We lease and service instruments in the blood banks of small hospitals, where one person often covers the night shift alone.
We need a benchtop analyzer that types blood in 8-column gel cards without attendance, 300 a year.

1. It takes samples and reagents, doses the cards, incubates them at 37 °C, spins and reads them, keeps doubtful cards aside and discards the rest.
2. Cards: the head is 70 x 9 mm and 14 high, with eight wells 7.2 across at a pitch of 8.6. The body below is 66 x 4.5. A card is 53 high in all and weighs 10 g. Card handling is rated for 50 g.
3. On board: at least 40 labelled tubes (13 to 16 mm across, 75 to 100 long), 14 reagent vials (22 across, 40 to 58 high), 20 cards in incubation, 10 set aside and 40 in the waste.
4. It spins at least 10 cards at once, with at least 100 times gravity at the card's foot.
5. It draws at least 0.8 ml in one stroke, in steps of 1 µl or finer.
6. The incubator is warm within 15 minutes of switching on.
7. With its door shut it is at most 1100 mm wide, 650 deep and 650 high. Liquids and waste are changed from the front.
8. At most 95 kg. Four people carry it in by hand.
9. 230 V mains through a C14 inlet, rated 350 W; USB type B to the laboratory's computer. Fuses are changed without opening the case. Leaks must not reach the mains.
10. Staff can watch the run but can't reach moving parts. A power cut must drop neither a card nor a tool.
11. Works cost at most 7,000 euros. The maker is an instrument workshop that assembles by hand and can spend 60,000 euros once on tooling.

**Design reasoning**

**One row of stations, one head**

Every card has to visit an incubator, a centrifuge, a reader and a rack or bin, and the same wells have to be dosed. I lay all card slots parallel, with the long side of the card front to back. A jointed arm would then need a third rotation to keep the card square to its slot. A carriage across, a slide front to back and two vertical slides keep it square by themselves. The stations fit under 710 mm of travel across, 162 front to back and 120 down. Probe and gripper share one head, so there is one set of long axes to pay for.

The carousel stands at the right and the centrifuge at the left. Between and in front of them are 24 incubator slots, 12 review slots and a bin that drops cards into a box under the deck. The reader is behind the incubator. Wash and waste bottles, boards and supply lie below the deck.

**Twelve cards in a spin**

The gel columns must point along the force, so the cards hang in swinging holders. Set with their width along the rim, twelve 71 mm holders need a pivot radius of at least 35.5 / tan 15° = 132 mm. With 38 mm hanging below the pivot, that sweeps 348 mm. Between the card shelf and the inner wall I have 294. So I set them like spokes, at a pivot radius of 67. The bowl is then 252 inside, and once swung out, all eight columns lie at the same radius.

The card's foot swings out to 67 + 35 = 102 mm. At 990 rpm (103.7 rad/s) that gives 103.7² x 0.102 = 1,097 m/s², or 112 times gravity. The rotor sits directly on a 0.25 N m servo motor. Even if 0.8 kg lay wholly at 0.1 m, it would reach speed in 0.008 x 103.7 / 0.25 = 3.3 s. Six hard rubber mounts give 145 N/mm under about 3.3 kg, so the unit's own frequency is 33 Hz, twice the rotor's 16.5.

**Axes**

I estimate 3.1 kg moving across, of which 1.9 kg is the head with its slides.

- Across: 400 mm/s in 0.1 s needs 3.1 x 4 = 12 N. The 56 mm stepper with a 20-tooth HTD pulley is rated at 60 N.
- Front to back: 300 mm/s in 0.1 s needs 1.9 x 3 = 6 N, against 25 N.
- Vertical: a 2 mm lead screw would hold by itself, but 200 mm/s would take 6,000 rpm, too fast for a small stepper. A pinion of 12.5 mm pitch diameter needs 306 rpm. Weight, drag and acceleration come to about 6 N, and pulling a slide off its parking magnet to about 9 N, against 12 N.
- Carousel: 4 kg taken at 0.15 m, brought to 20 rpm in 0.2 s, needs 0.09 x 10.5 = 0.95 N m. The 5 to 1 belt drive gives 2.

A rack can run back when the power fails. On each vertical motor's shaft a spring therefore presses a nylon washer onto the motor. A plain one of 10 mm would drag with 11 mN m. With the motor's detent of 5 that makes 16, against the 12 mN m of a slide with a 10 g card, a margin that friction can eat. So the washer is 18 mm across, rubs only with its rim, at twice the radius, and is turned by the flat of the shaft: 22 + 5 = 27 mN m, and still 16 if friction halves. A magnet parks each slide at the top. The jaws are shut by a spring and opened by a solenoid, so a power cut leaves the card gripped.

The beam is a 50 mm aluminium tube on 828 mm of span. The arm is a 20 x 32 box tube with 3 mm walls. With the head fully forward, 19 N act 243 mm out from the saddle, and the arm bends by 19 x 243³ / (3 x 69,000 x 34,100) = 0.04 mm. Doubled for the slot in its side, that is still small. The head also twists the arm, and the slot makes this worse; it is to be tested against the 2.9 mm that a 1.4 mm probe tip has all round in a well. Fixed card slots have a lead-in of 1.4 and take a card that comes 1.7 off.

**Liquid and heat**

The syringe has a 6.5 mm bore and 30 mm of stroke: 33.18 x 30 = 995 µl. A 2 mm lead screw at 200 steps a turn gives 0.33 µl a step. The probe is a stainless capillary in an acetal holder, which insulates it for level sensing.

Each incubator block is milled aluminium of about 0.73 kg with a 30 W mat. From 20 to 37 °C takes 0.73 x 900 x 17 / 30 = 370 s before losses.

**A frame that stays square, covers that stay cheap**

A folded chassis would cost less, but its bends would set the beam's height and squareness over the card slots. I use laser-cut aluminium plates: a 12 mm base, 10 mm uprights and a 10 mm deck. They are screwed together once, and the dowel holes are reamed through both pieces. The price is that base, uprights, deck and beam stay a set.

The covers decide the tooling. Injection moulds up to a metre wide would swallow the 60,000 euros, so door, lower front and sides are vacuum formed in 3 mm ABS. That asks for draft, 6 mm edge radii and trimmed rims. I spend moulds only on the tube sectors (1,200 a year) and card holders (3,600), and a strip tool on the 48 tube springs. Most other pieces are laser cut, milled or turned. Motors, rails, belts, bearings, pumps, optics and supply are bought.

The door swings up on two plate arms, with a 90 N gas spring at each. Fully open, the springs act at 34.4 mm: 2 x 90 x 0.0344 = 6.2 N m, against about 5 from a door that I estimate at 2.6 kg. In roughly the first 40° the weight wins, so a hand has to lift it that far. The lock stands in the middle, behind the handle, so that a pull doesn't twist the door. Its contact lies in the coil circuit of the motor relay.

**Keeping water from the mains**

The supply stands on its own plate at the right rear. A sloping hood covers it, the inlet in the rear panel and the leads between them; nothing else carries more than 24 V. The three 1.3 l bottles stand in a front drawer with a formed liner. Close round them and 52 mm high, it would let 0.2 l of a full bottle spill over. So it is 13 mm deeper from front to back, and 57 high. The 1.3 l then spread over about 265 cm2, the free floor and the leaking bottle's own, and stand about 50 mm deep, under a rim 55 above the liner's floor. Pumps and manifold have a tray with a leak sensor. Leads and the probe's tube reach the carriage through a drag chain behind the beam and the head through a smaller one on the arm.

**Assembly and service**

Base, uprights, boards and supply come first. The deck is filled on the bench and slides in from the front, then the drawer. The beam follows with carriage, head and syringe pump already on it. Inner wall, rear panel, door, top and side covers close the case. In service, the side covers come off with their screws, and a rear hatch leads to the branch fuses. The mains fuse is in the inlet.

**Check against the brief**

1. Functions: all have a station. Holding 37 °C is to be tested.
2. Cards: met. The spring's 4.5 N gives about 2.6 N a pad; at a friction of 0.5 that holds 2.6 N, against 0.5 N for 50 g.
3. Capacity: met with 48 tubes, 16 vials, 24 and 12 cards. The 2.6 l waste box should take 45 loose cards at a third full by volume; to be tested.
4. Spin: met, 12 cards at 112 times gravity.
5. Dosing: met by stroke and step; accuracy is to be tested.
6. Warm-up: about 6 minutes by calculation; to be tested.
7. Size: met at 1000 wide, 581 deep from handle to mains switch, and 589 high. The open door reaches about 730 above the bench, so a shelf over it must be higher. Bottles and waste box come out at the front with the drawer open. Under the shut door only 180 - 28 = 152 mm are free, too few to lift out the 180 mm box level, so the door has to be up as well; the room of about 186 mm that this gives is to be tested.
8. Mass: met at an estimated 85 kg dry, 21 kg a person. Carrying: missed as yet. It goes on bars in four M10 sockets, but how far the bars may reach out before a socket tilts on its plate has to be found by trial. They must be cut to the reach at which one socket holds half the mass, since a stumble can leave two people carrying it. The model doesn't have the bars.
9. Power: not shown yet. All branches at their limits would add up to 14.7 A against the supply's 14.6, or 415 W from the mains if the supply is 85% efficient. So the controller switches both heaters off while the motors peak: 12.2 x 24 = 293 W, or 344 W from the mains. That leaves only 6 W on an assumed efficiency, so the draw is to be measured; if it exceeds 350 W, the controller must also limit the servo's current. Connections and fuses: met. Leaks: drips are kept off, and a leaking bottle levels out about 5 mm under the liner's rim; to be tested.
10. Watching: met, through a clear window 780 mm wide in the door. Safety: the bolted door, the drawer's back wall and a guard close off the moving parts; to be tested with a test finger. With drawer and waste box out, a hand can reach up through the bin towards the gripper. So a magnet on the drawer's back wall closes a contact that lies with the lock's in the relay circuit, and opening the drawer stops a run. Power cut: the card is held by the spring, and the slides by 27 mN m against 12, or about 14 with 50 g; to be tested.
11. Cost: not costed. Works cost and tooling both have to be worked out against their limits before release. Formed covers, two moulds, one shared head and stock drives serve it.

Two tight spots remain. The head passes less than 2 mm over the screw heads of the centrifuge lid. In the last 15 mm of travel to the left, the controller stops the front-to-back slide 15 mm early, clear of the side cover.

The carrying bars and the costing hold up the release; the heaters' switching is only software, but no machine may ship without it.

design.py (build123d, millimetres) builds the pieces and their assembly, and ends with product, the parts list, where each made piece names the folder of its shop programs. Its other words: bodies: what moves as one, the first standing still; joins: how the copies of a body hold; joints: a tree, each at 0 in the pose drawn; stops: copies that meet at the end of a range; loops: pins that close a linkage; couples: gears, screws, belts and cables; followers: pushed along until they touch; springs: their two ends; cables: drawn only; order: each copy with the way it comes from, and how far; show: about six seconds of the product at work; slings: cloth or cord fast to two bodies; yearly: how many are made in a year; spec: the ratings, loads, sizes and flows of such a product; drives: what moves each axis; tools: tool points with their payload; unit: two parts of one bought reducer or screw; tolerances: datums, sizes and fits that matter, by piece. Part 1 of 6:

FILE: design.py
"""Benchtop gel-card blood grouping analyzer.

Pieces that occur once are drawn about the datum of their unit: the cabinet (middle of the door's foremost line, FOOT_OUT above the bench),
the gantry (front left corner of the head), the carousel or the centrifuge (their axes). All others have an origin of their own.
"""

import functools
import itertools
import math
import re

from build123d import *


# ---------------------------------------------------------------- skin
HALF_WIDTH, TOP, SILL, DEPTH = 500, 580, 12, 540
SIDE_R, WAIST_Z = 1040, 200  # the bowed sides, and where they are widest
FRONT_R, NOSE_Z = 850, 250  # the bowed front, and where it stands out most
SKIN, EDGE_R, SKIRT, SEAM = 3, 6, 28, 3  # wall, edge radius and depth of the formed covers; gap between them
DRAFT, DRAFT_Y = 1.5, 60  # the front covers have their nominal outline at this depth
ARCH_R, ARCH_Z = 3050, 177  # the door's lower edge
WINDOW_HALF, WINDOW_TOP, WINDOW_SILL, WINDOW_ARCH_R, WINDOW_R = 390, 545, 218, 5000, 8
PANE_T, PANE_LAP = 4, 10  # bonded behind the opening
SCOOP_HALF, SCOOP_TOP, SCOOP_DEEP, SCOOP_TAPER = 305, 82, 12, 66  # finger scoop under the blue front
FOOT_OUT, FINGER_POCKET = 8, (130, 24)  # fingers pass under the scoop, 20 above the bench, and hook behind its rim in a notch of the base
LAMPS = [(372, 127), (388, 127)]
HANDLE_HALF, HANDLE_Z, HANDLE_BOW, HANDLE_LEAN, HANDLE_D, HANDLE_SCREW_X, HANDLE_SCREW_UP = 98, 186, 50, 32, 14, 91, 7
COVER_RIM = 415  # the side covers end here
DIMPLES, DIMPLE_Z, DIMPLE_D, DIMPLE_FLOOR_D = (185, 395), 52, 56, 26
LIFT_D, LIFT_LENGTH, LIFT_SPIGOT, LIFT_THREAD, LIFT_WASHER = 24, 40, 15, 17, (10.5, 20, 2)  # M10 carrying bars screw into a steel socket in each dimple
LIFT_TOMMY = (5, 21.5)  # the socket is tightened on its stud by a pin in this hole: across, and from its foot
COVER_BLOCK, COVER_BLOCK_AT, COVER_SCREW_X = (30, 20), (172, 548), 419  # they hold the side covers at the top
ROOF_T, ROOF_FRONT, ROOF_LIP, ROOF_LIP_HALF = 1.5, 98, 12, 400
ROOF_FLANGE_Y, ROOF_FLANGE = (190, 515), 26
BACK_T, BACK_FLANGE = 1.5, 24
HATCH, HATCH_AT, HATCH_LAP = (190, 74), (-110, 103), 12  # the way to the fuses

# ---------------------------------------------------------------- frame
BASE_Z, BASE_Y, BASE_HALF = (16, 28), (68, 536), 428
UPRIGHT_X, UPRIGHT_REAR = (414, 424), 536.7
UPRIGHT_TOP, JIB_Y, JIB_Z, COLUMN_Y, NECK_Y, NECK_Z = 572, 104, 531, 316, 385, 380
DECK_Z, DECK_FRONT = (150, 160), 40
FEET = [(x, y) for x in (-375, 375) for y in (160, 500)]
WALL_Y, WALL_T, WALL_Z, WALL_FLANGE = 474, 1.5, (162, 545), 24  # bright inner wall
WALL_SCREWS, STRIP_X, STRIP_W, STRIP_Z, STRIP_SCREWS = [(73, 344), (235, 269), (255, 269), (245, 248)], 210, 14, (222, 345), (232, 284)
TIE_MOUNT = (18, 10, 7)
DUCT_Y, HARNESS_D, SLEEVE_HOLE = 497, 22, (420, 515)  # cables rise behind the inner wall
WALL_GROMMET, PLATE_GROMMET, TRAY_GROMMET, BOTTLE_GROMMET, READER_GROMMET = (25, 19), (HARNESS_D, 19), (8, 5), (14, 10), (18, 14)  # hole and bore
PRESS, SLIP = 0.02, 0.02  # holes for m6 dowels are reamed so much under size, or over
# The bare frame is screwed together once, and its dowel holes are drilled and reamed through both pieces. Taken apart, the slip holes are opened; the pieces stay a set.
MATED = ("Base plate", "Deck", "Beam")  # each with the uprights
WALL_HOLES = {"chain": (-70, 397), "X motor": (384, 485), "syringe": (150, 520), "X sensor": (-392, 462)}

# ---------------------------------------------------------------- door hinge and lock
HINGE_Y, HINGE_Z, DOOR_SWING = 118, 566, 90
DOOR_ARM_X, DOOR_RIB, DOOR_RIB_Z, BUSH = (402.8, 412.8), 10, (260, 568), (8, 10, 10, 15, 1)  # the bush: bore, outside, length; its flange
CRANK = (HINGE_Y + 35, HINGE_Z - 6)
STOP_R, STOP_D, STOP_PLAY, STOP_SPARE = 24, 8, 0.3, 2  # the slot runs on past the shut door by so many degrees
STRUT_ANCHOR, STRUT_X, STRUT_STROKE, STRUT_LENGTH = (293, 545), 397.25, 60, 185
STRUT_SHUT = math.dist(CRANK, STRUT_ANCHOR)
ANCHOR, ANCHOR_WASHER = (16, 8, 6.4, 5.3), (5.3, 10, 1)  # the strut's eye turns on a steel spacer that its screw clamps: foot, journal and its length, bore
LOCK_X, LOCK_SIZE, LOCK_SCREWS, KEEPER_W, KEEPER_Z = 0, (90, 30, 46), 30, 30, (186, 206)  # behind the handle, so that a pull doesn't twist the door
LOCK_RELEASE_Z = 168  # with the drawer out, a key reaches the lock's release under the door's edge
TONGUE_T, TONGUE_END, BOLT_D, BOLT_AT, BOLT_STROKE = 4, 62, 6, (53, sum(KEEPER_Z) / 2), 9  # the lock's bolt passes through the keeper's tongue
LOCK_HOLE, WIDE_WASHER = 6.4, (4.3, 12, 1.6)  # the lock can be set 1.2 each way

# ---------------------------------------------------------------- standard drive parts
# miniature ball rails: rail height, hole pitch, counterbore depth, height over the block, block's gap, width, length, holes along and across
RAILS = {9: (6.5, 20, 3.5, 10, 2, 20, 29, 10, 15), 12: (8, 25, 4.5, 13, 3, 27, 45, 20, 20), 15: (10, 40, 4.5, 16, 4, 32, 42, 20, 25)}
BLOCK_THREAD, BLOCK_WASHER = {9: 3, 12: 3.5, 15: 4}, (3.2, 9, 1)  # depth of the blocks' M3 holes; the screws end 0.5 short of it
# NEMA frames: square, hole pitch, pilot, shaft, shaft length
NEMA14, NEMA17, NEMA23 = (35, 26, 22, 5, 20), (42.3, 31, 22, 5, 24), (56.4, 47.14, 38.1, 6.35, 24)
SPIN_FRAME = (56.4, 47.14, 38.1, 8, 30)
MOTOR_FLANGE, MOTOR_THREAD, FLAT = 5, 4.5, 0.5
# timing belts: pitch, pitch line over the pulley, thickness of the back, width, groove depth
GT2, HTD3 = (2, 0.254, 0.7, 6, 0.75), (3, 0.381, 1.3, 9, 1.2)
SENSOR, SENSOR_PEG = (20, 8, 7), (2, 1.5, 6)  # its peg: across, long, and from the screw
TAKE_UP = 4  # length of the slots that tighten each belt


def tip_radius(belt, teeth):
    return teeth * belt[0] / (2 * math.pi) - belt[1]


# ---------------------------------------------------------------- beam and X axis
BEAM_Y, BEAM_Z, BEAM, BEAM_WALL, BEAM_PORT = 369, 417, 50, 6, 17.5
BEAM_LOW, BEAM_HIGH, BEAM_FRONT = BEAM_Z - BEAM / 2, BEAM_Z + BEAM / 2, BEAM_Y - BEAM / 2
X_RAIL, X_TEETH, X_BELT_Y, X_BELT_Z, X_IDLER, X_MOTOR = 816, 20, 409, 430.5, -396, 384
X_PLATE_T, IDLER_PLATE_T, X_PLATE_SCREWS = 6, 8, (-18, 16)
IDLER_SLEEVE, IDLER_DROP = (6.1, 10, 13), 20  # an M6 screw clamps the idler's inner rings and their spacers
X_RANGE = (-100, 610)
FASCIA_Y, FASCIA_T, FASCIA_Z, FASCIA_HALF, FASCIA_SHOULDER = 312, 2, (379, 566), (453, 424, 408), 530  # the beam's cover
SYRINGE_WINDOW = ((274, 317), (421, 556))
FASCIA_SCREWS, FASCIA_KNOBS, KNOB_Z = (-216, -8, 207), (-431, 274), 392
FASCIA_BLOCK, LEFT_BLOCK_Z, RIGHT_BLOCK_Z, FASCIA_BLOCK_SCREW_Z, FASCIA_CORNER_SCREW = 30, (367, 426), (367, 416), 408, (-435, 420)
HOSE_AT, HOSE_CLAMP, HOSE_CLAMP_Z, HOSE_D = (-453, 298), (26, 28), (378, 426), 12
WASH_LINE_AT = (-462, 307)  # the wash line rises beside the hose
TROUGH_Y, TROUGH_Z, TROUGH_X, TROUGH_T = 441, 383, (-40, 400), 1.5
# 17 links, fixed at the middle of the travel: 18 of straight run is left at each end of it
X_CHAIN, X_CHAIN_Y, X_CHAIN_FIXED, X_CHAIN_LOOP = (24, 15, 27, 28), 457, -6, 70  # width, height, bend radius, pitch

# ---------------------------------------------------------------- gantry: from the head's front left corner
HEAD_AT = (-325, 222)
HEAD_W, HEAD_D, HEAD_Z, HEAD_T, CAP_T = 115, 80, (309, 505), 1.5, 10
HEAD_SLOT, HEAD_SIGHT = ((13, 43), (320, 443)), ((79, 94), (325, 332))
HEAD_SIDE_WINDOWS = [((33, 57), (401, 433)), ((10, 13), (477, 490))]
HEAD_SCREWS = [(14, 500), (107, 500), (14, 313), (107, 313)]
ARM_U, ARM_Z, ARM_W, ARM_H, ARM_WALL, ARM_V = 28, 346, 20, 32, 3, (-130, 180)
ARM_LOW, ARM_HIGH = ARM_Z - ARM_H / 2, ARM_Z + ARM_H / 2
ARM_WINDOW, ARM_SLOT, ARM_CORNER = ((-96, -76), (336, 356)), ((-107, 89), (348.5, 358.5)), 3.5
Y_RAIL, Y_RAIL_V, Y_BLOCK_V, Y_TEETH, Y_IDLER_V, Y_MOTOR_V, Y_CLAMP_V = 215, -21.5, 57, 30, -116, 206, 70
Y_RANGE = (-160, 2)  # in the last 15 of X to the left, the controller stops at -145, clear of the side cover; no station lies beyond
Y_CLAMP, Y_CLAMP_Z, Y_CAP_T, Y_CAP_SCREW, BELT_TEETH = 26, 349, 2, (19.5, 8.5), 6  # each end of a belt lies in so many grooves
Y_SENSOR_V, Y_FLAG, X_FLAG_AT = 100, (4, 104, (347, 360)), (51, 127)  # what the home sensors see: a lug of the head's side, a pin in the saddle
Y_CHAIN, Y_CHAIN_FIXED, Y_CHAIN_MOVING, Y_CHAIN_LOOP = (18, 12, 29, 18), 66, 42, -62
SADDLE_U, SADDLE_V, SADDLE_Z, X_BLOCKS_U = (14, 126), (123, 229), (368, 376), (56, 100)
RAIL_V = BEAM_Y - HEAD_AT[1]
SADDLE_SLOT = (64, RAIL_V + 32)  # cable way
DROP_V, DROP_Z = TROUGH_Y - HEAD_AT[1] - 7, 402  # the leads come down from the X chain between belt and trough
LEAD_LEFT, LEAD_LOW = (15.5, ARM_HIGH - 1), 350  # they pass under the right fascia block on both sides of the arm
Y_PLATE_U, Y_PLATE_HALF = (38, 44), 23
POST_U, POST_W, POST_T, POST_TOP, CLAMP_Z, CLAMP_SCREW_Z = 64, 38, 10, 435.5, 416, 421  # the X belt's post
POST_V = X_BELT_Y - HEAD_AT[1] + tip_radius(HTD3, X_TEETH) + HTD3[2]
BRACKET_T = 3
FOOT_U, FOOT_TOP, SIDE_U, SPINE_U, ROOF_Z, FRAME_V = (2, 42.5), 317, (4, 10), (76, 82), 495, (HEAD_T, 78)  # the head's frame
SHOE_Z = ARM_HIGH + 2 * Y_CHAIN[2]
HEAD_BOARD, HEAD_BOARD_AT = (70, 40), (40, 470)

# ---------------------------------------------------------------- probe and gripper
MODULE, PINION_TEETH, PINION_W, PINION_HUB, BACKLASH = 0.5, 25, 6, (11, 7), 0.05
PINION_R = MODULE * PINION_TEETH / 2
RACK_T, RACK_W, PAD_REACH, PAD_Z, Z_RAIL = 6, 10, 11.4, (440, ROOF_Z - 0.2), 160
PROBE_RAIL_V, PROBE_RAIL_Z, PROBE_BLOCK_Z, PROBE_PINION, PROBE_RACK_Z = 13.5, 401, 466, (32, 432), (426, 560)
GRIP_RAIL_V, GRIP_RAIL_Z, GRIP_BLOCK_Z, GRIP_PINION, GRIP_RACK_Z = 68, 394, 457, (49, 388), (382, 514)
PROBE_RANGE, GRIP_RANGE = (-120, 0), (-120, 0)
PROBE_RACK_U, GRIP_RACK_U = SPINE_U[1] + RAILS[9][3], SPINE_U[0] - RAILS[9][3] - RACK_T
RACK_WINDOWS = [((PROBE_RACK_U - 2, PROBE_RACK_U + RACK_T + 2), (12.5, 28.5)), ((GRIP_RACK_U - 2, GRIP_RACK_U + RACK_T + 2), (52, 68.5))]
MAGNET, MAGNETS_AT = (6, 3), [(PROBE_RACK_U + RACK_T / 2, 7), (GRIP_RACK_U + RACK_T / 2, 73.3)]
# A spring on each Z motor's shaft presses a washer with 10 N. Their drag of 22 mN m and the motor's detent of 5 hold a slide (12 mN m) when the power fails.
DRAG_WIRE, DRAG_D, DRAG_COILS, DRAG_FREE = 0.8, 9.8, 3, 11.4
DRAG_WASHER, DRAG_HUB = (14, 18, 1.5), (7.8, 2.9, 5.8)  # its rim and thickness; its hub: across, and from where to where the bore has a flat
GRIP_STOP_V, GRIP_STOP_SLEEVE = 60.3, (4, 6, 7)  # the gripper's block lands on it 1 past the stroke, with the rack still in mesh
PROBE_AT, PROBE_Z, PROBE_D, PROBE_BORE, PROBE_TIP = (105, PROBE_RAIL_V), (313, 468), 2, 0.6, (1.4, 6)
PROBE_WAY, PROBE_UNION, PROBE_UNION_Z = 8.5, (8, 16), 461  # the wet needle hangs free, 3 from the guide all round
HOLDER_T, HOLDER_TOP, HOLDER_SCREW_Z, HOLDER_SET_Z, GUIDE_V, GUIDE_TOP = 11, 457, 445, 452.5, 36, 319
GRIP_V, GRIP_PLATE_T, GRIP_PLATE_Z, JAW_PIVOT = 43, 2.5, (382, 405, 469), (4, 10)
GRIP_PLATE_U = GRIP_RACK_U - GRIP_PLATE_T
GRIP_U = GRIP_PLATE_U - JAW_PIVOT[1] / 2
JAW_T, JAW_SPAN, JAW_Z, JAW_TIP_Z, JAW_GAP, FINGER, JAW_SPRING_Z, JAW_SWING = 8, 31, 390, 362, 69, 3.5, 378, 4
JAW_PAD, JAW_WASHER, JAW_ARM_TOP, JAW_STOP = (6, 0.5), (4.3, 9, 0.8), 6, 20
SPRING_WIRE, SPRING_D, SPRING_COILS, SPRING_FREE = 0.6, 5, 48, 40
JAW_LUG, JAW_LUG_T = 28, 2.6  # the spring hooks into lugs this far from the middle
SOLENOID, SOLENOID_AXIS, SOLENOID_END, SOLENOID_HOLES = (30, 16, 14), 7.9, 26, 15  # frame; height of the plunger; its ends from the middle, switched on
SOLENOID_V, SOLENOID_STROKE = 59, 2.5  # only the last quarter of its stroke is used
SOLENOID_Z = JAW_Z + JAW_ARM_TOP + SOLENOID_END - SOLENOID_STROKE
CARD, CARD_WELLS, CARD_BODY = (70, 9, 53), 14, (66, 4.5)  # 8-column gel card: overall, height of its wells, its lower body
CARD_SLOT, WELL_SLOT = (67, 5.2), (9.6, 10)  # for the body: length and width; for the wells and the jaws: width and depth
LEAD_IN = 1.4  # at each slot's mouth: it takes a card that comes 1.7 off, and leaves its wells a seat of 0.5

# ---------------------------------------------------------------- syringe pump
SYRINGE_X, SYRINGE_Y, SYRINGE_RANGE = 296, 328, (-30, 0)
BARREL_D, BARREL_BORE, BARREL_Z = 10, 6.5, 470
PUMP_T, PUMP_WEB_X, PUMP_TOP, PUMP_FOOT_X, PUMP_Y, PUMP_NOSE_Y = 3, 271, 525, 240, (346, 394), 315
PUMP_RAIL, PUMP_RAIL_Z, SLIDER_Z, SLIDER_W, SLIDER_BACK, PUSH_Z = 66, 481, (487, 511), 27.5, 391, (449, 455)
PUMP_BLOCK_Z = sum(SLIDER_Z) / 2
LEAD, LEAD_SCREW, NUT = 2, (8, 70), (22, 3.5, 10.2, 15, 16)  # Tr8 x 2; the nut's flange, barrel and hole circle
VALVE_SIZE, VALVE_HOLES, VALVE_PORTS, CARTRIDGE = (28, 24, 28), 20, [(-7, -4), (7, -4)], (10, 14)  # on top: line sensor and relief valve

# ---------------------------------------------------------------- card deck
POST_D, POST_H, POST_THREAD = 10, 60, 12
SHELF_X, SHELF_Y, SHELF_Z, SHELF_CORNER = (-350, 193), (86, 180), (220, 230), (174, 116)
SHELF_POSTS = [(-339, 95), (-339, 171), (182, 96), (165, 168)]
CARD_Y, CARD_PITCH, BANK_CARDS = 133, 12.7, 12
BANK_X, BANK_LENGTH, BANK_TOP, BANK_WIDTH, BANK_WALL, BANK_END = -15, 318, 300, 82, 4, 6
HEAT_BLOCK, HEATER, HEATER_RECESS = (152, 40), (100, 26, 2), 3
HEAT_BLOCK_LOW, CARD_SEAT_Z = BANK_TOP - HEAT_BLOCK[1], BANK_TOP - WELL_SLOT[1]
BANK_SCREW_Z, HEAT_SCREW_Z, HEAT_SCREW_X = (295, 275), 265, 5 * CARD_PITCH
CASE_T, CASE_TOP, CASE_FOOT, CASE_BACK, CASE_SCREW = 1.5, (78, 270), (84, 226), 168, (125, 250)
REVIEW_X, REVIEW_Z, REVIEW_WALL, REVIEW_WIDTH, END_SCREWS = (-348, -174), (271, 283), 10, 80, 46
WASH_AT, WASH_TOP, WASH_FOOT, WASH_D, WASH_CAP, WASH_SCREW_R = (167, 118), 301, (38, 6), 24, (26, 14), 15.5
# The probe flushes itself in a blind well, so that clean liquid rises round it and spills to the drain. The dilution cup, 1.7 ml, stands higher.
BASIN, BASIN_Y, BASIN_PITCH, RINSE_WELL, WASH_BORE = (7, 8), -4.5, 10, (4.5, 60), 5  # widths and depths
CUP, CUP_Y, WEIR = (9, 30), 5.8, (3, 3)
DRAIN_AT = (WASH_AT[0] + BASIN_PITCH / 2, WASH_AT[1] + BASIN_Y)
BIN_AT, BIN, BIN_WALL, BIN_HOLE = (-382, 132), (60, 100, 108), 2, ((-406, -354), (86, 178))  # it is open below, through the deck to the waste box
DAMPER_AT, DAMPER = (-157, 95), (66, 52)

# ---------------------------------------------------------------- reader
READER_Y, READER, READER_Z, READER_TOP, READER_T = HEAD_AT[1] + GRIP_V, (300, 100), (220, 226), 290, 1.5
READER_POSTS = [(x, READER_Y + y) for x in (-138, 138) for y in (-38, 38)]
READER_SLOT_X, BACKLIGHT_X, CAMERA_X, CAMERA, BACKLIGHT = -110, -135, 115, (42, 29, 29), (10, 80, 55)
CAMERA_SPOTS, BACKLIGHT_SPOTS = [(-12, 0), (12, 0)], [(0, -25), (0, 25)]
READER_GUIDE, READER_GUIDE_SCREWS, READER_TIES = (20, 92, 3), 41, [(-15, 305), (135, 305)]
# The scanner reads by way of the mirror: 109 to a tube's label, and 147 to a vial's, which it sees between two tubes.
MIRROR_AT, MIRROR, MIRROR_Z, MIRROR_TOP = (207, 304), (30, 2), (200, 274), 282
SCANNER_AT, SCANNER, SCANNER_Z, SCANNER_HOLES = (166, 210), (28, 18, 62), 220, (12, 50)
ANGLE_T, ANGLE_FOOT, ANGLE_SCREWS = 3, 30, (14, 24)  # their brackets
TAB_AT, TAB_W, TAB_TOP, TAB_T, TAB_FOOT = (188, 336), 20, 315, 4, 38

# ---------------------------------------------------------------- carousel: from its axis
CAROUSEL_AT = (335, 190)
DISC_R, DISC_Z, RING_R, RING_TOP = 152, (180, 186), (130.5, 154), 252
SECTORS, SECTOR_TUBES, TUBE_ANGLE, TUBE_SLOT, TUBE_SLOT_Z = 4, 12, 7.4, 6.5, 198
RING_WALL, RING_FIN, RING_FLOOR, RING_FOOT_R, SECTOR_SCREW, MOULD_DRAFT = 1.6, 1, 2.4, 118, (124, 29.6), 0.52
CLIP_W, CLIP_T, CLIP_R, CLIP_HOOK, CLIP_PINCH, CLIP_REACH, CLIP_KNEE, CLIP_TAIL = 6, 0.3, 0.6, 7, 0.1, 9, 42, 2.5
REAGENT_R, REAGENT_Z, VIAL_R, VIAL_D, DILUENT_R, DILUENT_D, REAGENT_POST_R = 122, (234, 254), 102, 22.6, 52, 46, 58
VIAL_SEAT, VIAL_GAPS = 16, (-4, -1, 2, 5)  # vials of 22 x 40 to 58 stand in cups, each behind a gap between two tubes, and 24 or more proud
BEARING, HOUSING_Z, HOUSING_D, HOUSING_FLANGE, HOUSING_SCREW_R = (12, 28, 8), (146, 172), 38, (64, 6), 26  # 6001
BEARING_SEAT, JOURNAL, WHEEL_SEAT = BEARING[1] - 0.02, BEARING[0] - 0.01, BEARING[0] - 0.02  # N7, g6, f7: the shaft slides in by hand, with retaining compound
HUB_D, HUB_T, HUB_SCREW_R, SHAFT_END = 56, 6, 21, 128
WHEEL_TEETH, WHEEL_MOTOR_TEETH, WHEEL_CENTRES, WHEEL_ANGLE, WHEEL_BELT_Z = 100, 20, 193.3, 110, 140.5  # belt 510 long
WHEEL_PLATE_D, WHEEL_PLATE_T, WHEEL_PLATE_SCREWS, WHEEL_HOLE = 62, 3, 66, 55
INDEX_R = 100

# ---------------------------------------------------------------- centrifuge: from its axis
PIVOT_R, PIVOT_Z, HOLDERS = 67, 254, 12
CENTRIFUGE_AT = (-295, HEAD_AT[1] + GRIP_V + PIVOT_R)
BOWL_R, BOWL_T, BOWL_TOP, BOWL_CORNER, BOWL_HOLE = 126, 1.2, 288, 12, 42
# Six hard mounts, 145 N/mm across under 3.3 kg: the unit's own 33 Hz lie at twice the rotor's 16.5
MOUNT, MOUNT_R, SPIN_PLATE_R, SPIN_PLATE_Z, UNBALANCE_R = (25, 20), 85, 104, (180, 186), 58
COLLAR, COLLAR_TOP, KEY_HOLE = (37, 54, 2), 197, 8  # bore, flange and its thickness; the bowl keeps 0.4 l from the motor
ROTOR_R, ROTOR_Z, ROTOR_SLOT, ROTOR_ROOT, TRUNNION, ROTOR_SCREW_R = 73, (249, 256.2), 9.6, 24, (4, 8.5), 12
ROTOR_CAP_T = 3  # it keeps the trunnions in their seats
CARD_WAY = 12.4  # a card's wells swing through rotor and cap with all their play; the narrow slot guides the holder at its trunnions only
ROTOR_HUB, ROTOR_HUB_Z, ROTOR_SET_Z, ROTOR_PILOT = 34, 192, 202, (12, 4)
HOLDER, HOLDER_LIP, HOLDER_POCKET, HOLDER_DRAFT, HOLDER_FUNNEL = (71, 9, 42), 4, (67.4, 5.6, 39.8), 0.6, (1.1, 25)
LID_Z, LID_X, LID_Y, LID_NOTCH, LID_SLOT = (297, 305), (-440, -166), (184, 465), (-411, 380), (34, 88)
LID_POSTS = [(-408, 196), (-236, 196), (-190, 447), (-395, 447)]

# ---------------------------------------------------------------- lowest level
TRAY_HALF, TRAY_Y, TRAY_Z, TRAY_T, DRAWER_RANGE = 200, (45, 218), (40, 115), 1.2, (-180, 0)
TRAY_BACK_TOP = 140  # with the drawer out, its back wall and the guard shut off the mains and the belt
GUARD_X, GUARD_T, GUARD_SCREWS = (203, 413), 1.5, (240, 390)
RUNNER, RUNNER_Y, RUNNER_Z = (250, 35, 12.7), 191, 70
CHANNEL_SPOTS, BAR_SPOTS = [(-80, 0), (80, 0)], [(-80, 0), (16, 0)]
CHEEK_T, CHEEK_TOP, CHEEK_FOOT = 4, 92, 26
FRONT_BLOCK, FRONT_BLOCK_X, FRONT_BLOCK_Z = (40, 20), 150, 104
BOTTLE, BOTTLE_PITCH, BOTTLE_Y, BOTTLE_CAP, BOTTLE_PORT_Z = (124, 146, 78), 128, 138, (-40, 44, 16), 128
DRIP_TRAY, DRIP_WALL, DRIP_DRAFT = (392, 170, 57), 1.5, 3  # a full bottle that leaks levels out 5 under the rim
CONTACT, CONTACT_AT, CONTACT_SPOTS = (36, 13, 32), (60, 236), [(-23, 0), (23, 0)]  # no motor runs unless the drawer's magnet stands before it
CONTACT_MAGNET, CONTACT_MAGNET_Z = (30, 14, 7), 52
PUMP_TRAY, PUMP_TRAY_AT, LEAK_AT, LEAK_SPOTS = (166, 146, 22), (325, 247), (338, 306), [(-15, 0), (15, 0)]
WASTE_BOX, WASTE_AT, WASTE_SHELF_T, WASTE_SHELF_H, WASTE_SCREWS = (158, 180, 98), (-330, 160), 2, 22, (130, 150)  # 2.6 l, for 45 loose cards
SUPPLY, SUPPLY_AT, SUPPLY_HOLES = (215, 115, 30), (290, 410), (150, 50)
# All that carries mains stands on one plate, clear of the base, under a roof that sheds drips to the front.
SUPPLY_X, SUPPLY_Y, SUPPLY_Z, SUPPLY_PLATE_SCREWS = (176, 408), (326, 534), 36, [(266, 526), (392, 526)]
HOOD_T, HOOD_FRONT, HOOD_EAVE, HOOD_RIDGE, HOOD_POST, HOOD_POSTS, HOOD_SCREWS = 1.5, 342, 82, 452, 100, [(252, 510), (400, 505)], (200, 385)
MAIN_BOARD, MAIN_BOARD_AT, DRIVE_BOARD, DRIVE_BOARD_AT = (170, 110), (-110, 481), (170, 100), (80, 420)
BOARD_T, BOARD_INSET, BOARD_LIFT, USB_X = 1.6, 5, 10, (-62, -38)
SERVO, SERVO_AT = (96, 60, 28), (-300, 440)
PUMP_SIZE, PUMPS_AT = (74, 30, 36), [(290, 212), (290, 280)]
MANIFOLD, MANIFOLD_AT, VALVE_PITCH, VALVES, VALVE = (34, 72, 16), (380, 262), 26, 2, (13, 16, 40)
VALVE_SPOTS = [(-10, 7), (10, -7)]
FAN, FAN_HOLES, FANS_X, FAN_Z = (80, 25), 71.5, (90, 200), 90
INLET_AT, INLET_CUT, INLET_HOLES = (335, 100), (27.5, 47.5), 40  # IEC 60320 C14
EARTH_AT = {"deck": (205, 492), "supply": (245, 488), "inlet": (295, 495), "panel": (335, 484)}  # each lead has a screw of its own
PANEL_EARTH_AT, DECK_EARTH_AT, LOCK_WASHER = (380, 125), (215, 470), (4.3, 8, 0.9)  # toothed washers bite into pads that are masked from the powder
EARTH_STUD = (4, 10)  # self-clinching, pressed into the bare rear panel before it is coated
DECK_HOLES = {"front": (-230, 110), "heaters": (BANK_X, CARD_Y + 22), "reader": (CAMERA_X, READER_Y), "carousel": (216, 378), "drain": DRAIN_AT,
              **{name: (x, DUCT_Y) for name, (x, _) in WALL_HOLES.items() if name != "syringe"}}
TRAY_HOLE = (TRAY_HALF - 9, 106)
# the boards' sockets, from each board's middle
MAIN_SOCKETS = {"unbalance": (-70, -46), "line": (-57, -46), "leak": (-78, 14), "lock": (-43, -46), "damper": (-28, -46), "heater 1": (-13, -46), "heater 2": (3, -46), "drawer": (23, -46), "backlight": (41, -46),
                "scanner": (56, -46), "contact": (70, -46), "camera": (-18, 46), "fan 1": (0, 46), "fan 2": (12, 46), "pump 1": (24, 46), "pump 2": (36, 46), "valves": (52, 46),
                "supply": (76, 30), "motor rail": (76, 13), "servo": (76, -5), "bus": (76, -28)}
DRIVE_SOCKETS = {"X motor": (60, 41), "syringe": (33, 41), "Y motor": (6, 41), "Z motors": (-31, 41), "head": (-60, 41), "carousel motor": (55, -41), "carousel sensor": (32, -41),
                 "X sensor": (17, -41), "motor rail": (-76, 18), "bus": (-76, -12)}
HEAD_SOCKETS = {"Z motors": (-12, -14), "head": (12, -14), "probe motor": (-18, 14), "gripper motor": (-4, 14), "gripper": (13, 14), "probe": (-29, 0), "gripper sensor": (29, 0)}

X, Y, Z = Vector(1, 0, 0), Vector(0, 1, 0), Vector(0, 0, 1)
CUT, KEEP = Mode.SUBTRACT, Mode.INTERSECT
PITCH = {3: 0.5, 4: 0.7, 5: 0.8, 6: 1, 10: 1.5}
CLEARANCE = {3: 3.4, 4: 4.5, 5: 5.5, 6: 6.6, 10: 11}
CAP_HEAD = {3: 5.5, 4: 7, 5: 8.5, 6: 10, 10: 16}
CLINCH = {4: (5.4, 7.9, 2)}  # shank, body, height


# ================================================================ small tools


def tan(degrees):
    return math.tan(math.radians(degrees))


def polar(r, degrees):
    return r * math.cos(math.radians(degrees)), r * math.sin(math.radians(degrees))


def about(middle, size):
    return middle - size / 2, middle + size / 2


def grid(dx, dy):
    return [(i * dx / 2, j * dy / 2) for i in (-1, 1) for j in (-1, 1)]


def front_y(z, inset=0):
    return FRONT_R - math.sqrt((FRONT_R - inset) ** 2 - (z - NOSE_Z) ** 2)


def side_x(z):
    return HALF_WIDTH - SIDE_R + math.sqrt(SIDE_R**2 - (z - WAIST_Z) ** 2)


def at(origin, z=Z, x=None):
    return Plane(origin=origin, z_dir=z, x_dir=x).location


def level(z):
    return Plane.XY.offset(z)


def across(x):
    """Sketch in y and z; extrudes to the right."""
    return Plane.YZ.offset(x)


def facing(y):
    """Sketch in x and z; extrudes to the front."""
    return Plane.XZ.offset(-y)


def block(x, y, z, mode=Mode.ADD):
    with Locations((sum(x) / 2, sum(y) / 2, sum(z) / 2)):
        Box(abs(x[1] - x[0]), abs(y[1] - y[0]), abs(z[1] - z[0]), mode=mode)


def rod(start, way, d, length, mode=Mode.ADD):
    with Locations(at(start, way)):
        Cylinder(d / 2, length, align=(Align.CENTER, Align.CENTER, Align.MIN), mode=mode)


def oblong(x, y, r=0, mode=Mode.ADD):
    with Locations((sum(x) / 2, sum(y) / 2)):
        w, h = abs(x[1] - x[0]), abs(y[1] - y[0])
        RectangleRounded(w, h, r, mode=mode) if r else Rectangle(w, h, mode=mode)


def outline(points, r=0, inner=0):
    """A polygon with round corners: all of radius r, or only its inside corners."""
    with BuildSketch(mode=Mode.PRIVATE) as shape:
        turn = sum(a[0] * b[1] - a[1] * b[0] for a, b in zip(points, [*points[1:], points[0]]))
        corners = [Vector(p) for p in (points if turn > 0 else points[::-1])]
        Polygon(*corners, align=None)
        if r:
            fillet(shape.vertices(), r)
        for a, b, c in zip(corners, corners[1:] + corners[:1], corners[2:] + corners[:2]):
            if inner and (b - a).cross(c - b).Z < 0:
                fillet(shape.vertices().sort_by_distance(b)[0], inner)
    return shape.sketch


def spun(points):
    """A profile of (radius, z) revolved about z."""
    with BuildPart(mode=Mode.PRIVATE) as body:
        with BuildSketch(Plane.XZ):
            add(outline(points))
        revolve(axis=Axis.Z)
    return body.part


def folded(points, t, r):
    """Section of a bent sheet: its left face runs through the points, and its bends have the inner radius r."""
    path = [Vector(p) for p in points]
    ways = [(b - a).normalized() for a, b in zip(path, path[1:])]
    rights = [Vector(w.Y, -w.X) for w in (ways[0], *ways, ways[-1])]
    other = [p + (a + b) * (t / (1 + a.dot(b))) for p, a, b in zip(path, rights, rights[1:])]
    with BuildSketch(mode=Mode.PRIVATE) as section:
        add(outline([(p.X, p.Y) for p in path + other[::-1]]))
        for p, q, a, b in zip(path[1:], other[1:], ways, ways[1:]):
            for corner, radius in zip((p, q), (r, r + t) if a.cross(b).Z > 0 else (r + t, r)):
                fillet(section.vertices().sort_by_distance(corner)[0], radius)
    return section.sketch


# ================================================================ where the units stand
CABINET, STAND = Location(), Pos(0, 0, FOOT_OUT)
GANTRY, CAROUSEL, CENTRIFUGE = Pos(*HEAD_AT), Pos(*CAROUSEL_AT), Pos(*CENTRIFUGE_AT)
SIDES = (-1, 1)

HANDLE_PLACE = at((0, front_y(HANDLE_Z), HANDLE_Z), (0, front_y(HANDLE_Z) - FRONT_R, HANDLE_Z - NOSE_Z), X)
X_RAIL_PLACE = at((0, BEAM_Y, BEAM_LOW), -Z, X)
X_BLOCK_PLACES = [at((u, RAIL_V, BEAM_LOW), -Z, X) for u in X_BLOCKS_U]
X_MOTOR_PLACE = at((X_MOTOR, X_BELT_Y, BEAM_HIGH + X_PLATE_T), -Z, X)
X_PULLEY_PLACE = at((X_MOTOR, X_BELT_Y, X_BELT_Z), Z, X)
Y_RAIL_PLACE = at((ARM_U, Y_RAIL_V, ARM_LOW), -Z, Y)
Y_BLOCK_PLACE = at((ARM_U, Y_BLOCK_V, ARM_LOW), -Z, Y)
Y_MOTOR_PLACE = at((Y_PLATE_U[1], Y_MOTOR_V, ARM_Z), -X, Y)
Y_PULLEY_PLACE = at((ARM_U, Y_MOTOR_V, ARM_Z), X, Y)
PROBE_RAIL_PLACE, PROBE_BLOCK_PLACE = (at((SPINE_U[1], PROBE_RAIL_V, z), X, Z) for z in (PROBE_RAIL_Z, PROBE_BLOCK_Z))
GRIP_RAIL_PLACE, GRIP_BLOCK_PLACE = (at((SPINE_U[0], GRIP_RAIL_V, z), -X, Z) for z in (GRIP_RAIL_Z, GRIP_BLOCK_Z))
PROBE_MOTOR_PLACE, GRIP_MOTOR_PLACE = at((SPINE_U[0], *PROBE_PINION), X, Y), at((SPINE_U[1], *GRIP_PINION), -X, -Y)
PINION_OUT = SPINE_U[1] - SPINE_U[0] + RAILS[9][3] - 0.6  # from the motor's face to the teeth
PROBE_PINION_PLACE, GRIP_PINION_PLACE = (p * Pos(0, 0, PINION_OUT) for p in (PROBE_MOTOR_PLACE, GRIP_MOTOR_PLACE))  # each has a gap toward its rack
MOTOR_PILOT = 1.6
DRAG_FITTED = PINION_OUT - PINION_HUB[1] - MOTOR_PILOT - DRAG_WASHER[2]
GRIP_STOP_Z = GRIP_BLOCK_Z - RAILS[9][6] / 2 + GRIP_RANGE[0] - 1 - GRIP_STOP_SLEEVE[1] / 2
SOLENOID_PLACE = at((GRIP_PLATE_U, SOLENOID_V, SOLENOID_Z), -X, Z)
HEAD_BOARD_PLACE = at((SIDE_U[1] + BOARD_LIFT, *HEAD_BOARD_AT), X, Y)
PUMP_RAIL_PLACE, PUMP_BLOCK_PLACE = (at((PUMP_WEB_X, BEAM_Y, z), X, Z) for z in (PUMP_RAIL_Z, PUMP_BLOCK_Z))
PUMP_MOTOR_PLACE = at((SYRINGE_X, BEAM_Y, PUMP_TOP), -Z, -Y)
WHEEL_PLATE_PLACE = Rot(0, 0, WHEEL_ANGLE) * Pos(WHEEL_CENTRES, 0, DECK_Z[1])
WHEEL_MOTOR_PLACE = WHEEL_PLATE_PLACE * at((0, 0, WHEEL_PLATE_T), -Z, X)
WHEEL_PULLEY_PLACE = Rot(0, 0, WHEEL_ANGLE) * Pos(WHEEL_CENTRES, 0, WHEEL_BELT_Z)
WHEEL_PLACE = at((0, 0, WHEEL_BELT_Z), -Z, X)
SPIN_MOTOR_PLACE = Pos(0, 0, SPIN_PLATE_Z[0])
HOLDER_PLACES = [Rot(0, 0, 360 / HOLDERS * k - 90) * Pos(PIVOT_R, 0, PIVOT_Z) for k in range(HOLDERS)]
SECTOR_PLACES = [Rot(0, 0, 360 / SECTORS * k - 85) for k in range(SECTORS)]
TUBE_ANGLES = [TUBE_ANGLE * (k - (SECTOR_TUBES - 1) / 2) for k in range(SECTOR_TUBES)]
REAGENT_POSTS = [polar(REAGENT_POST_R, a) for a in (55, 125, 235, 305)]
VIALS = [polar(VIAL_R, p.orientation.Z + k * TUBE_ANGLE) for p in SECTOR_PLACES for k in VIAL_GAPS]
MOUNTS = [polar(MOUNT_R, 30 + 60 * k) for k in range(6)]
UNBALANCE_PLACE = at((UNBALANCE_R, 0, SPIN_PLATE_Z[0]), -Z, X)
BEAM_WAY = (Vector(MIRROR_AT) - Vector(SCANNER_AT)).normalized()
MIRROR_WAY = ((Vector(CAROUSEL_AT) - Vector(MIRROR_AT)).normalized() - BEAM_WAY).normalized()
# each bracket's foot points along its x, from the back of its upright leg
MIRROR_PLACE = at(Vector(MIRROR_AT) - MIRROR_WAY * (MIRROR[1] + ANGLE_T) + DECK_Z[1] * Z, Z, MIRROR_WAY)
SCANNER_PLACE = at(Vector(SCANNER_AT) - BEAM_WAY * SCANNER[0] / 2 + DECK_Z[1] * Z, Z, -BEAM_WAY)
LOCK_PLACE = Pos(LOCK_X, DECK_FRONT + LOCK_SIZE[1] / 2, DECK_Z[1])
WET_Z, BOTTLE_Z, WASTE_Z = BASE_Z[1] + DRIP_WALL, TRAY_Z[0] + TRAY_T + DRIP_WALL, BASE_Z[1] + BOARD_LIFT + WASTE_SHELF_T
Y_BELT_TOP = ARM_Z + tip_radius(GT2, Y_TEETH)
Y_CAP_Z = Y_BELT_TOP + GT2[2] - 0.04  # the cap squeezes the belt's back
HEAT_BLOCKS_X = [BANK_X + s * BANK_CARDS * CARD_PITCH / 2 for s in SIDES]
BANK_ENDS_X = [BANK_X + s * (BANK_LENGTH - BANK_END) / 2 for s in SIDES]
REVIEW_WALLS_X = [REVIEW_X[0] + REVIEW_WALL / 2, REVIEW_X[1] - REVIEW_WALL / 2]
BANK_FRONT = CARD_Y - BANK_WIDTH / 2
BOARD_Z = BASE_Z[1] + BOARD_LIFT
BOARD_PLACES = [(Pos(*MAIN_BOARD_AT, BOARD_Z), MAIN_BOARD), (Pos(*DRIVE_BOARD_AT, BOARD_Z), DRIVE_BOARD)]
RUNNER_PLACES = [at((s * TRAY_HALF, RUNNER_Y, RUNNER_Z), s * X, Y) for s in SIDES]
CHEEK_X, BOTTLES_X = TRAY_HALF + RUNNER[2], [k * BOTTLE_PITCH for k in (-1, 0, 1)]
VALVE_PLACES = [Pos(MANIFOLD_AT[0], MANIFOLD_AT[1] + VALVE_PITCH * (k - (VALVES - 1) / 2), WET_Z + MANIFOLD[2]) for k in range(VALVES)]
FAN_PLACES = [at((x, DEPTH - BACK_T, FAN_Z), -Y, X) for x in FANS_X]
EARTH_PLACES = [*[Pos(*p, SUPPLY_Z) for p in EARTH_AT.values()], at((PANEL_EARTH_AT[0], DEPTH - BACK_T, PANEL_EARTH_AT[1]), -Y, -Z), at((*DECK_EARTH_AT, DECK_Z[0]), -Z, -X)]
EARTH_STUD_SEAT = (PANEL_EARTH_AT[0], DEPTH, PANEL_EARTH_AT[1]), -Y
INLET_PLACE = at((INLET_AT[0], DEPTH, INLET_AT[1]), Y, X)
SENSOR_PLACES = {  # unit, body, place
    "X": (CABINET, "frame", at((-372, BEAM_FRONT + SENSOR[1] / 2, BEAM_LOW), -Z, X)),
    "Y": (GANTRY, "carriage", at((ARM_U - ARM_W / 2, Y_SENSOR_V, sum(ARM_SLOT[1]) / 2), -X, -Y)),
    "probe": (GANTRY, "head", at((SPINE_U[1], 14, 488), X, -Y)),
    "gripper": (GANTRY, "head", at((SPINE_U[0], 66, 479), -X, Y)),
    "syringe": (CABINET, "frame", at((PUMP_WEB_X, 387, 502), X, Z)),
    "carousel": (CAROUSEL, "frame", at((-INDEX_R + 7, 0, DECK_Z[1]), Z, -X)),
    "card": (GANTRY, "head", at((SPINE_U[0], 35, JAW_TIP_Z), -X, Y)),
}


def rail_holes(size, length):
    pitch = RAILS[size][1]
    count = int((length - 6) // pitch) + 1
    return [pitch * (k - (count - 1) / 2) for k in range(count)]


def board_holes(size):
    return grid(size[0] - 2 * BOARD_INSET, size[1] - 2 * BOARD_INSET)


# ================================================================ screws
# Each set stands once. The holes of the pieces, the copies and the steps of assembly all come from it.
# Set screws, shoulder screws and all screws of the gantry, the carousel and the centrifuge get medium thread locker where they go into metal.
SCREWS = {}


def fix(name, piece, seats, unit=CABINET, body="frame"):
    """seats: for each screw the point where it bears, and the way that it is driven."""
    SCREWS[name] = (piece, [(Vector(p), Vector(w)) for p, w in seats], unit, body)


def along(way, points):
    return [(p, way) for p in points]


def on(place, points, z, sign=-1):
    """Seats on a part that stands at place: at its height z, driven down its axis (or up, with sign 1)."""
    plane = Plane(place)
    return [(plane.from_local_coords((x, y, z)), plane.z_dir * sign) for x, y in points]


def from_outside(points, x=UPRIGHT_X[1]):
    return [((s * x, y, z), -s * X) for s in SIDES for y, z in points]


def from_inside(points, x=UPRIGHT_X[0]):
    return [((s * x, y, z), s * X) for s in SIDES for y, z in points]


def rail_seats(place, size, length, every=2):
    holes = rail_holes(size, length)
    return on(place, [(x, 0) for x in sorted({*holes[: -2 : every], holes[-1]})], RAILS[size][0] - RAILS[size][2])


def block_seats(place, size, grip):
    return on(place, grid(*RAILS[size][7:]), RAILS[size][3] + grip)


def motor_seats(place, frame, grip):
    return on(place, grid(frame[1], frame[1]), grip)


def flange_seats(place, frame):
    return on(place, grid(frame[1], frame[1]), -MOTOR_FLANGE, 1)


def set_seat(place, shaft, z, length):
    """A set screw that bears on the flat of a shaft, from the part's +x."""
    plane = Plane(place)
    return [(plane.from_local_coords((shaft / 2 - FLAT + length, 0, z)), -plane.x_dir)]


DECK_MID, SHELF_TOP, FASCIA_BACK = sum(DECK_Z) / 2, SHELF_Z[1], FASCIA_Y + FASCIA_T
fix("feet", "Levelling foot M10x22", along(Z, [(x, y, BASE_Z[0]) for x, y in FEET]))
fix("uprights", "Countersunk screw M5x25", along(Z, [(s * sum(UPRIGHT_X) / 2, y, BASE_Z[0]) for s in SIDES for y in (140, 290, 450)]))
fix("deck", "Cap screw M4x20", from_outside([(y, DECK_MID) for y in (76, 290, 460)]))
fix("beam", "Cap screw M6x25", from_outside([(BEAM_Y + y, BEAM_Z + z) for y, z in grid(2 * BEAM_PORT, 2 * BEAM_PORT)]))
fix("inner wall", "Button screw M4x14", from_outside([(WALL_Y + 15, z) for z in (200, 505)]))
fix("rear panel", "Button screw M4x14", from_outside([(DEPTH - 15, z) for z in (90, 300, 520)]))
fix("top cover", "Button screw M4x14", from_outside([(y, TOP - 18) for y in (220, 480)]))
fix("lifting sockets", "Set screw M10x25", from_inside([(y, DIMPLE_Z) for y in DIMPLES]))  # studs, locked in the uprights
fix("side covers", "Button screw M10x16", from_outside([(y, DIMPLE_Z) for y in DIMPLES], UPRIGHT_X[1] + LIFT_LENGTH + SKIN + LIFT_WASHER[2]))
fix("cover blocks", "Button screw M4x18", from_inside([COVER_BLOCK_AT]))
fix("cover corners", "Button screw M3x10", along(-Y, [(s * COVER_SCREW_X, DEPTH - 0.05, COVER_BLOCK_AT[1]) for s in SIDES]))
fix("guard", "Button screw M4x8", along(Y, [(x, BASE_Y[0] - GUARD_T, sum(BASE_Z) / 2) for x in GUARD_SCREWS]))
fix("hatch", "Button screw M4x8", along(-Y, [(HATCH_AT[0] + x, DEPTH + BACK_T, HATCH_AT[1] + z) for x, z in grid(HATCH[0] + HATCH_LAP, HATCH[1] - HATCH_LAP)]))
fix("wall ties", "Button screw M4x6", along(Y, [(x, WALL_Y, z) for x, z in WALL_SCREWS]))
fix("wall strip", "Button screw M4x8", along(Y, [(STRIP_X, WALL_Y - WALL_T, z) for z in STRIP_SCREWS]))
fix("hinges", "Hinge shoulder screw M6x11", from_inside([(HINGE_Y, HINGE_Z)]))
fix("cranks", "Short shoulder screw M5x9.5", from_inside([CRANK], DOOR_ARM_X[0]), body="door")
ANCHOR_END = STRUT_X - ANCHOR[2] / 2
fix("anchors", "Cap screw M5x30", from_inside([STRUT_ANCHOR], ANCHOR_END - ANCHOR_WASHER[2]))
fix("handle", "Button screw M4x8", on(HANDLE_PLACE, [(s * HANDLE_SCREW_X, HANDLE_SCREW_UP) for s in SIDES], -SKIN - 0.06, 1), body="door")

fix("lock", "Cap screw M4x20", along(Z, [(LOCK_X + s * LOCK_SCREWS, DECK_FRONT + LOCK_SIZE[1] / 2, DECK_Z[0] - WIDE_WASHER[2]) for s in SIDES]))

fix("X rail", "Cap screw M3x12", rail_seats(X_RAIL_PLACE, 15, X_RAIL))
fix("X motor plate", "Cap screw M5x12", along(-Z, [(X_MOTOR + x, BEAM_Y, BEAM_HIGH + X_PLATE_T) for x in X_PLATE_SCREWS]))
fix("X idler plate", "Cap screw M5x14", along(-Z, [(-X_MOTOR - x, BEAM_Y, BEAM_HIGH + IDLER_PLATE_T) for x in X_PLATE_SCREWS]))
fix("X motor", "Cap screw M4x10", flange_seats(X_MOTOR_PLACE, NEMA23))
fix("X pulley", "Set screw M3x5", set_seat(X_PULLEY_PLACE, NEMA23[3], 9, 5), body="X rotor")
fix("X idler", "Cap screw M6x30", along(Z, [(X_IDLER, X_BELT_Y, BEAM_HIGH - IDLER_DROP)]))
fix("trough", "Button screw M4x6", along(Y, [(x, WALL_Y - TROUGH_T, TROUGH_Z + 16) for x in (-20, 180, 380)]))
fix("X chain fixed", "Button screw M3x6", along(Z, [(X_CHAIN_FIXED, X_CHAIN_Y, TROUGH_Z)]))
fix("fascia standoffs", "Fascia standoff M3x6", along(Y, [(x, BEAM_FRONT, BEAM_Z) for x in FASCIA_SCREWS]))
fix("fascia", "Button screw M3x8", along(Y, [(x, FASCIA_Y, BEAM_Z) for x in FASCIA_SCREWS]))
fix("fascia knobs", "Knurled screw M5x10", along(Y, [(x, FASCIA_Y, KNOB_Z) for x in FASCIA_KNOBS]))
fix("fascia corner", "Button screw M3x8", along(Y, [(FASCIA_CORNER_SCREW[0], FASCIA_Y, FASCIA_CORNER_SCREW[1])]))
fix("left block", "Cap screw M4x20", along(-X, [(-UPRIGHT_X[0], y, FASCIA_BLOCK_SCREW_Z) for y in (324, 336)]))
fix("right block", "Cap screw M4x20", along(Y, [(FASCIA_KNOBS[1] + s * 8, BEAM_FRONT - 14, FASCIA_BLOCK_SCREW_Z) for s in SIDES]))
fix("hose clamp", "Countersunk screw M3x8", along(-Y, [(HOSE_AT[0] + 9.5, FASCIA_BACK, z) for z in (385, 400)]))

fix("X blocks", "Cap screw M3x10", [s for p in X_BLOCK_PLACES for s in block_seats(p, 15, 6.5)], GANTRY, "carriage")
fix("arm", "Cap screw M3x12", along(-Z, [(ARM_U, RAIL_V + v, ARM_HIGH + 9) for v in (-15, -1, 13, 27)]), GANTRY, "carriage")
fix("Y rail", "Cap screw M3x8", rail_seats(Y_RAIL_PLACE, 12, Y_RAIL), GANTRY, "carriage")
fix("Y motor plate", "Cap screw M3x14", along(-Z, [(sum(Y_PLATE_U) / 2, Y_MOTOR_V + s * 9, SADDLE_Z[1]) for s in SIDES]), GANTRY, "carriage")
fix("Y motor", "Cap screw M3x10", motor_seats(Y_MOTOR_PLACE, NEMA17, Y_PLATE_U[1] - Y_PLATE_U[0]), GANTRY, "carriage")
fix("Y pulley", "Set screw M3x5", set_seat(Y_PULLEY_PLACE, NEMA17[3], 7.5, 5), GANTRY, "Y rotor")
fix("belt post", "Countersunk screw M4x16", along(Z, [(POST_U + s * 8, POST_V + POST_T / 2, SADDLE_Z[0]) for s in SIDES]), GANTRY, "carriage")
fix("X belt clamp", "Cap screw M3x16", along(-Y, [(POST_U + s * 12, POST_V + POST_T, CLAMP_SCREW_Z) for s in SIDES]), GANTRY, "carriage")
fix("chain bracket", "Button screw M3x8", along(-Z, [(POST_U + s * 9, POST_V + POST_T / 2, POST_TOP + BRACKET_T) for s in SIDES]), GANTRY, "carriage")
fix("X chain moving", "Button screw M3x5", along(-Z, [(POST_U, X_CHAIN_Y - HEAD_AT[1], POST_TOP + BRACKET_T + 2)]), GANTRY, "carriage")
fix("Y chain fixed", "Button screw M3x5", along(-Z, [(ARM_U, Y_CHAIN_FIXED, ARM_HIGH + 2)]), GANTRY, "carriage")

SIDE_MID, SPINE_MID, SPINE_T = sum(SIDE_U) / 2, sum(SPINE_U) / 2, SPINE_U[1] - SPINE_U[0]
fix("Y block", "Cap screw M3x8", block_seats(Y_BLOCK_PLACE, 12, 5), GANTRY, "head")
fix("head side", "Countersunk screw M3x16", along(Z, [(SIDE_MID, v, HEAD_Z[0]) for v in (18, 58)]), GANTRY, "head")
fix("roof on side", "Countersunk screw M3x16", along(-Z, [(SIDE_MID, v, HEAD_Z[1]) for v in (18, 58)]), GANTRY, "head")
fix("roof on spine", "Countersunk screw M3x16", along(-Z, [(SPINE_MID, v, HEAD_Z[1]) for v in (32, 54, 72)]), GANTRY, "head")
fix("head cap", "Countersunk screw M3x16", along(-Z, [(u, 45, HEAD_Z[1] + CAP_T) for u in (20, 100)]), GANTRY, "head")
fix("head cover", "Button screw M3x6", along(Y, [(u, 0, z) for u, z in HEAD_SCREWS]), GANTRY, "head")
fix("Y belt clamp", "Button screw M3x12", along(X, [(SIDE_U[0], Y_CLAMP_V + s * 4, Y_CLAMP_Z + 3.5) for s in SIDES]), GANTRY, "head")
fix("Y belt cap", "Countersunk screw M3x8", along(-Z, [(Y_CAP_SCREW[0], Y_CLAMP_V + s * Y_CAP_SCREW[1], Y_CAP_Z + Y_CAP_T) for s in SIDES]), GANTRY, "head")
fix("chain shoe", "Button screw M3x12", along(X, [(SIDE_U[0], Y_CHAIN_MOVING + s * 7, SHOE_Z - 4) for s in SIDES]), GANTRY, "head")
fix("Y chain moving", "Button screw M3x8", along(-Z, [(ARM_U, Y_CHAIN_MOVING, SHOE_Z + 2)]), GANTRY, "head")
fix("head board standoffs", "Board standoff M3x6", on(HEAD_BOARD_PLACE, board_holes(HEAD_BOARD), -BOARD_LIFT), GANTRY, "head")
fix("head board", "Button screw M3x5", on(HEAD_BOARD_PLACE, board_holes(HEAD_BOARD), BOARD_T), GANTRY, "head")
fix("Z motors", "Cap screw M3x6", [s for p in (PROBE_MOTOR_PLACE, GRIP_MOTOR_PLACE) for s in motor_seats(p, NEMA14, 2.6)], GANTRY, "head")
fix("Z rails", "Cap screw M3x8", [s for p in (PROBE_RAIL_PLACE, GRIP_RAIL_PLACE) for s in rail_seats(p, 9, Z_RAIL)], GANTRY, "head")
fix("probe guide", "Button screw M3x12", along(X, [(SPINE_U[0], v, HEAD_Z[0] + 5) for v in (7, 31)]), GANTRY, "head")
fix("probe pinion", "Set screw M3x3", set_seat(PROBE_PINION_PLACE, NEMA14[3], -PINION_HUB[1] / 2, 3), GANTRY, "probe rotor")
fix("gripper pinion", "Set screw M3x3", set_seat(GRIP_PINION_PLACE, NEMA14[3], -PINION_HUB[1] / 2, 3), GANTRY, "gripper rotor")
fix("probe rack", "Cap screw M3x6", block_seats(PROBE_BLOCK_PLACE, 9, 3.5), GANTRY, "probe")
fix("probe holder", "Cap screw M3x16", along(-X, [(PROBE_RACK_U + RACK_T + HOLDER_T, PROBE_AT[1] + s * 6, HOLDER_SCREW_Z) for s in SIDES]), GANTRY, "probe")
fix("probe", "Set screw M3x10", along(-Y, [(PROBE_AT[0], PROBE_AT[1] + PROBE_D / 2 + 10, HOLDER_SET_Z)]), GANTRY, "probe")
fix("gripper rack", "Cap screw M3x12", block_seats(GRIP_BLOCK_PLACE, 9, RACK_T + GRIP_PLATE_T + BLOCK_WASHER[2]), GANTRY, "gripper")
fix("solenoid", "Countersunk screw M3x4", on(SOLENOID_PLACE, [(s * SOLENOID_HOLES / 2, 0) for s in SIDES], -GRIP_PLATE_T, 1), GANTRY, "gripper")
fix("jaws", "Jaw pivot screw M3x7", along(X, [(GRIP_PLATE_U, GRIP_V + s * JAW_SPAN, JAW_Z) for s in SIDES]), GANTRY, "gripper")
fix("jaw stop", "Cap screw M3x8", along(X, [(GRIP_PLATE_U, GRIP_V - JAW_SPAN + JAW_STOP, JAW_Z + JAW_ARM_TOP + CAP_HEAD[3] / 2)]), GANTRY, "gripper")
for _name, (_unit, _body, _place) in SENSOR_PLACES.items():
    fix(f"{_name} sensor", "Button screw M3x10", on(_place, [(0, 0)], SENSOR[2]), _unit, _body)

fix("pump frame", "Cap screw M4x10", along(-Z, [(PUMP_FOOT_X + 9, BEAM_Y + s * 6, BEAM_HIGH + PUMP_T) for s in SIDES]))
fix("pump rail", "Cap screw M3x6", rail_seats(PUMP_RAIL_PLACE, 9, PUMP_RAIL, 1))
fix("pump motor", "Cap screw M3x6", motor_seats(PUMP_MOTOR_PLACE, NEMA17, PUMP_T))
fix("syringe valve", "Cap screw M3x8", along(Z, [(SYRINGE_X + s * VALVE_HOLES / 2, SYRINGE_Y, PUMP_TOP - PUMP_T) for s in SIDES]))
fix("pump slider", "Cap screw M3x30", block_seats(PUMP_BLOCK_PLACE, 9, SLIDER_W), body="plunger")
fix("lead nut", "Cap screw M3x10", along(-Z, [(SYRINGE_X + s * NUT[4] / 2, BEAM_Y, SLIDER_Z[1] + NUT[1]) for s in SIDES]), body="plunger")
fix("plunger", "Cap screw M3x10", along(Z, [(SYRINGE_X, SYRINGE_Y, PUSH_Z[0])]), body="plunger")

fix("posts", "Cap screw M4x16", along(Z, [(x, y, DECK_Z[0]) for x, y in [*SHELF_POSTS, *READER_POSTS, *LID_POSTS]]))
fix("card shelf", "Countersunk screw M4x20", along(-Z, [(x, y, SHELF_TOP) for x, y in SHELF_POSTS]))
fix("review rack", "Cap screw M4x60", along(Z, [(x, CARD_Y + s * END_SCREWS / 2, SHELF_Z[0]) for x in REVIEW_WALLS_X for s in SIDES]))
fix("bank ends", "Cap screw M3x20", along(Z, [(x, CARD_Y + s * END_SCREWS / 2, SHELF_Z[0]) for x in BANK_ENDS_X for s in SIDES]))
fix("bank walls", "Button screw M3x12", [((x, CARD_Y + s * (BANK_WIDTH / 2 + BANK_WALL), z), -s * Y) for s in SIDES for x in BANK_ENDS_X for z in BANK_SCREW_Z])
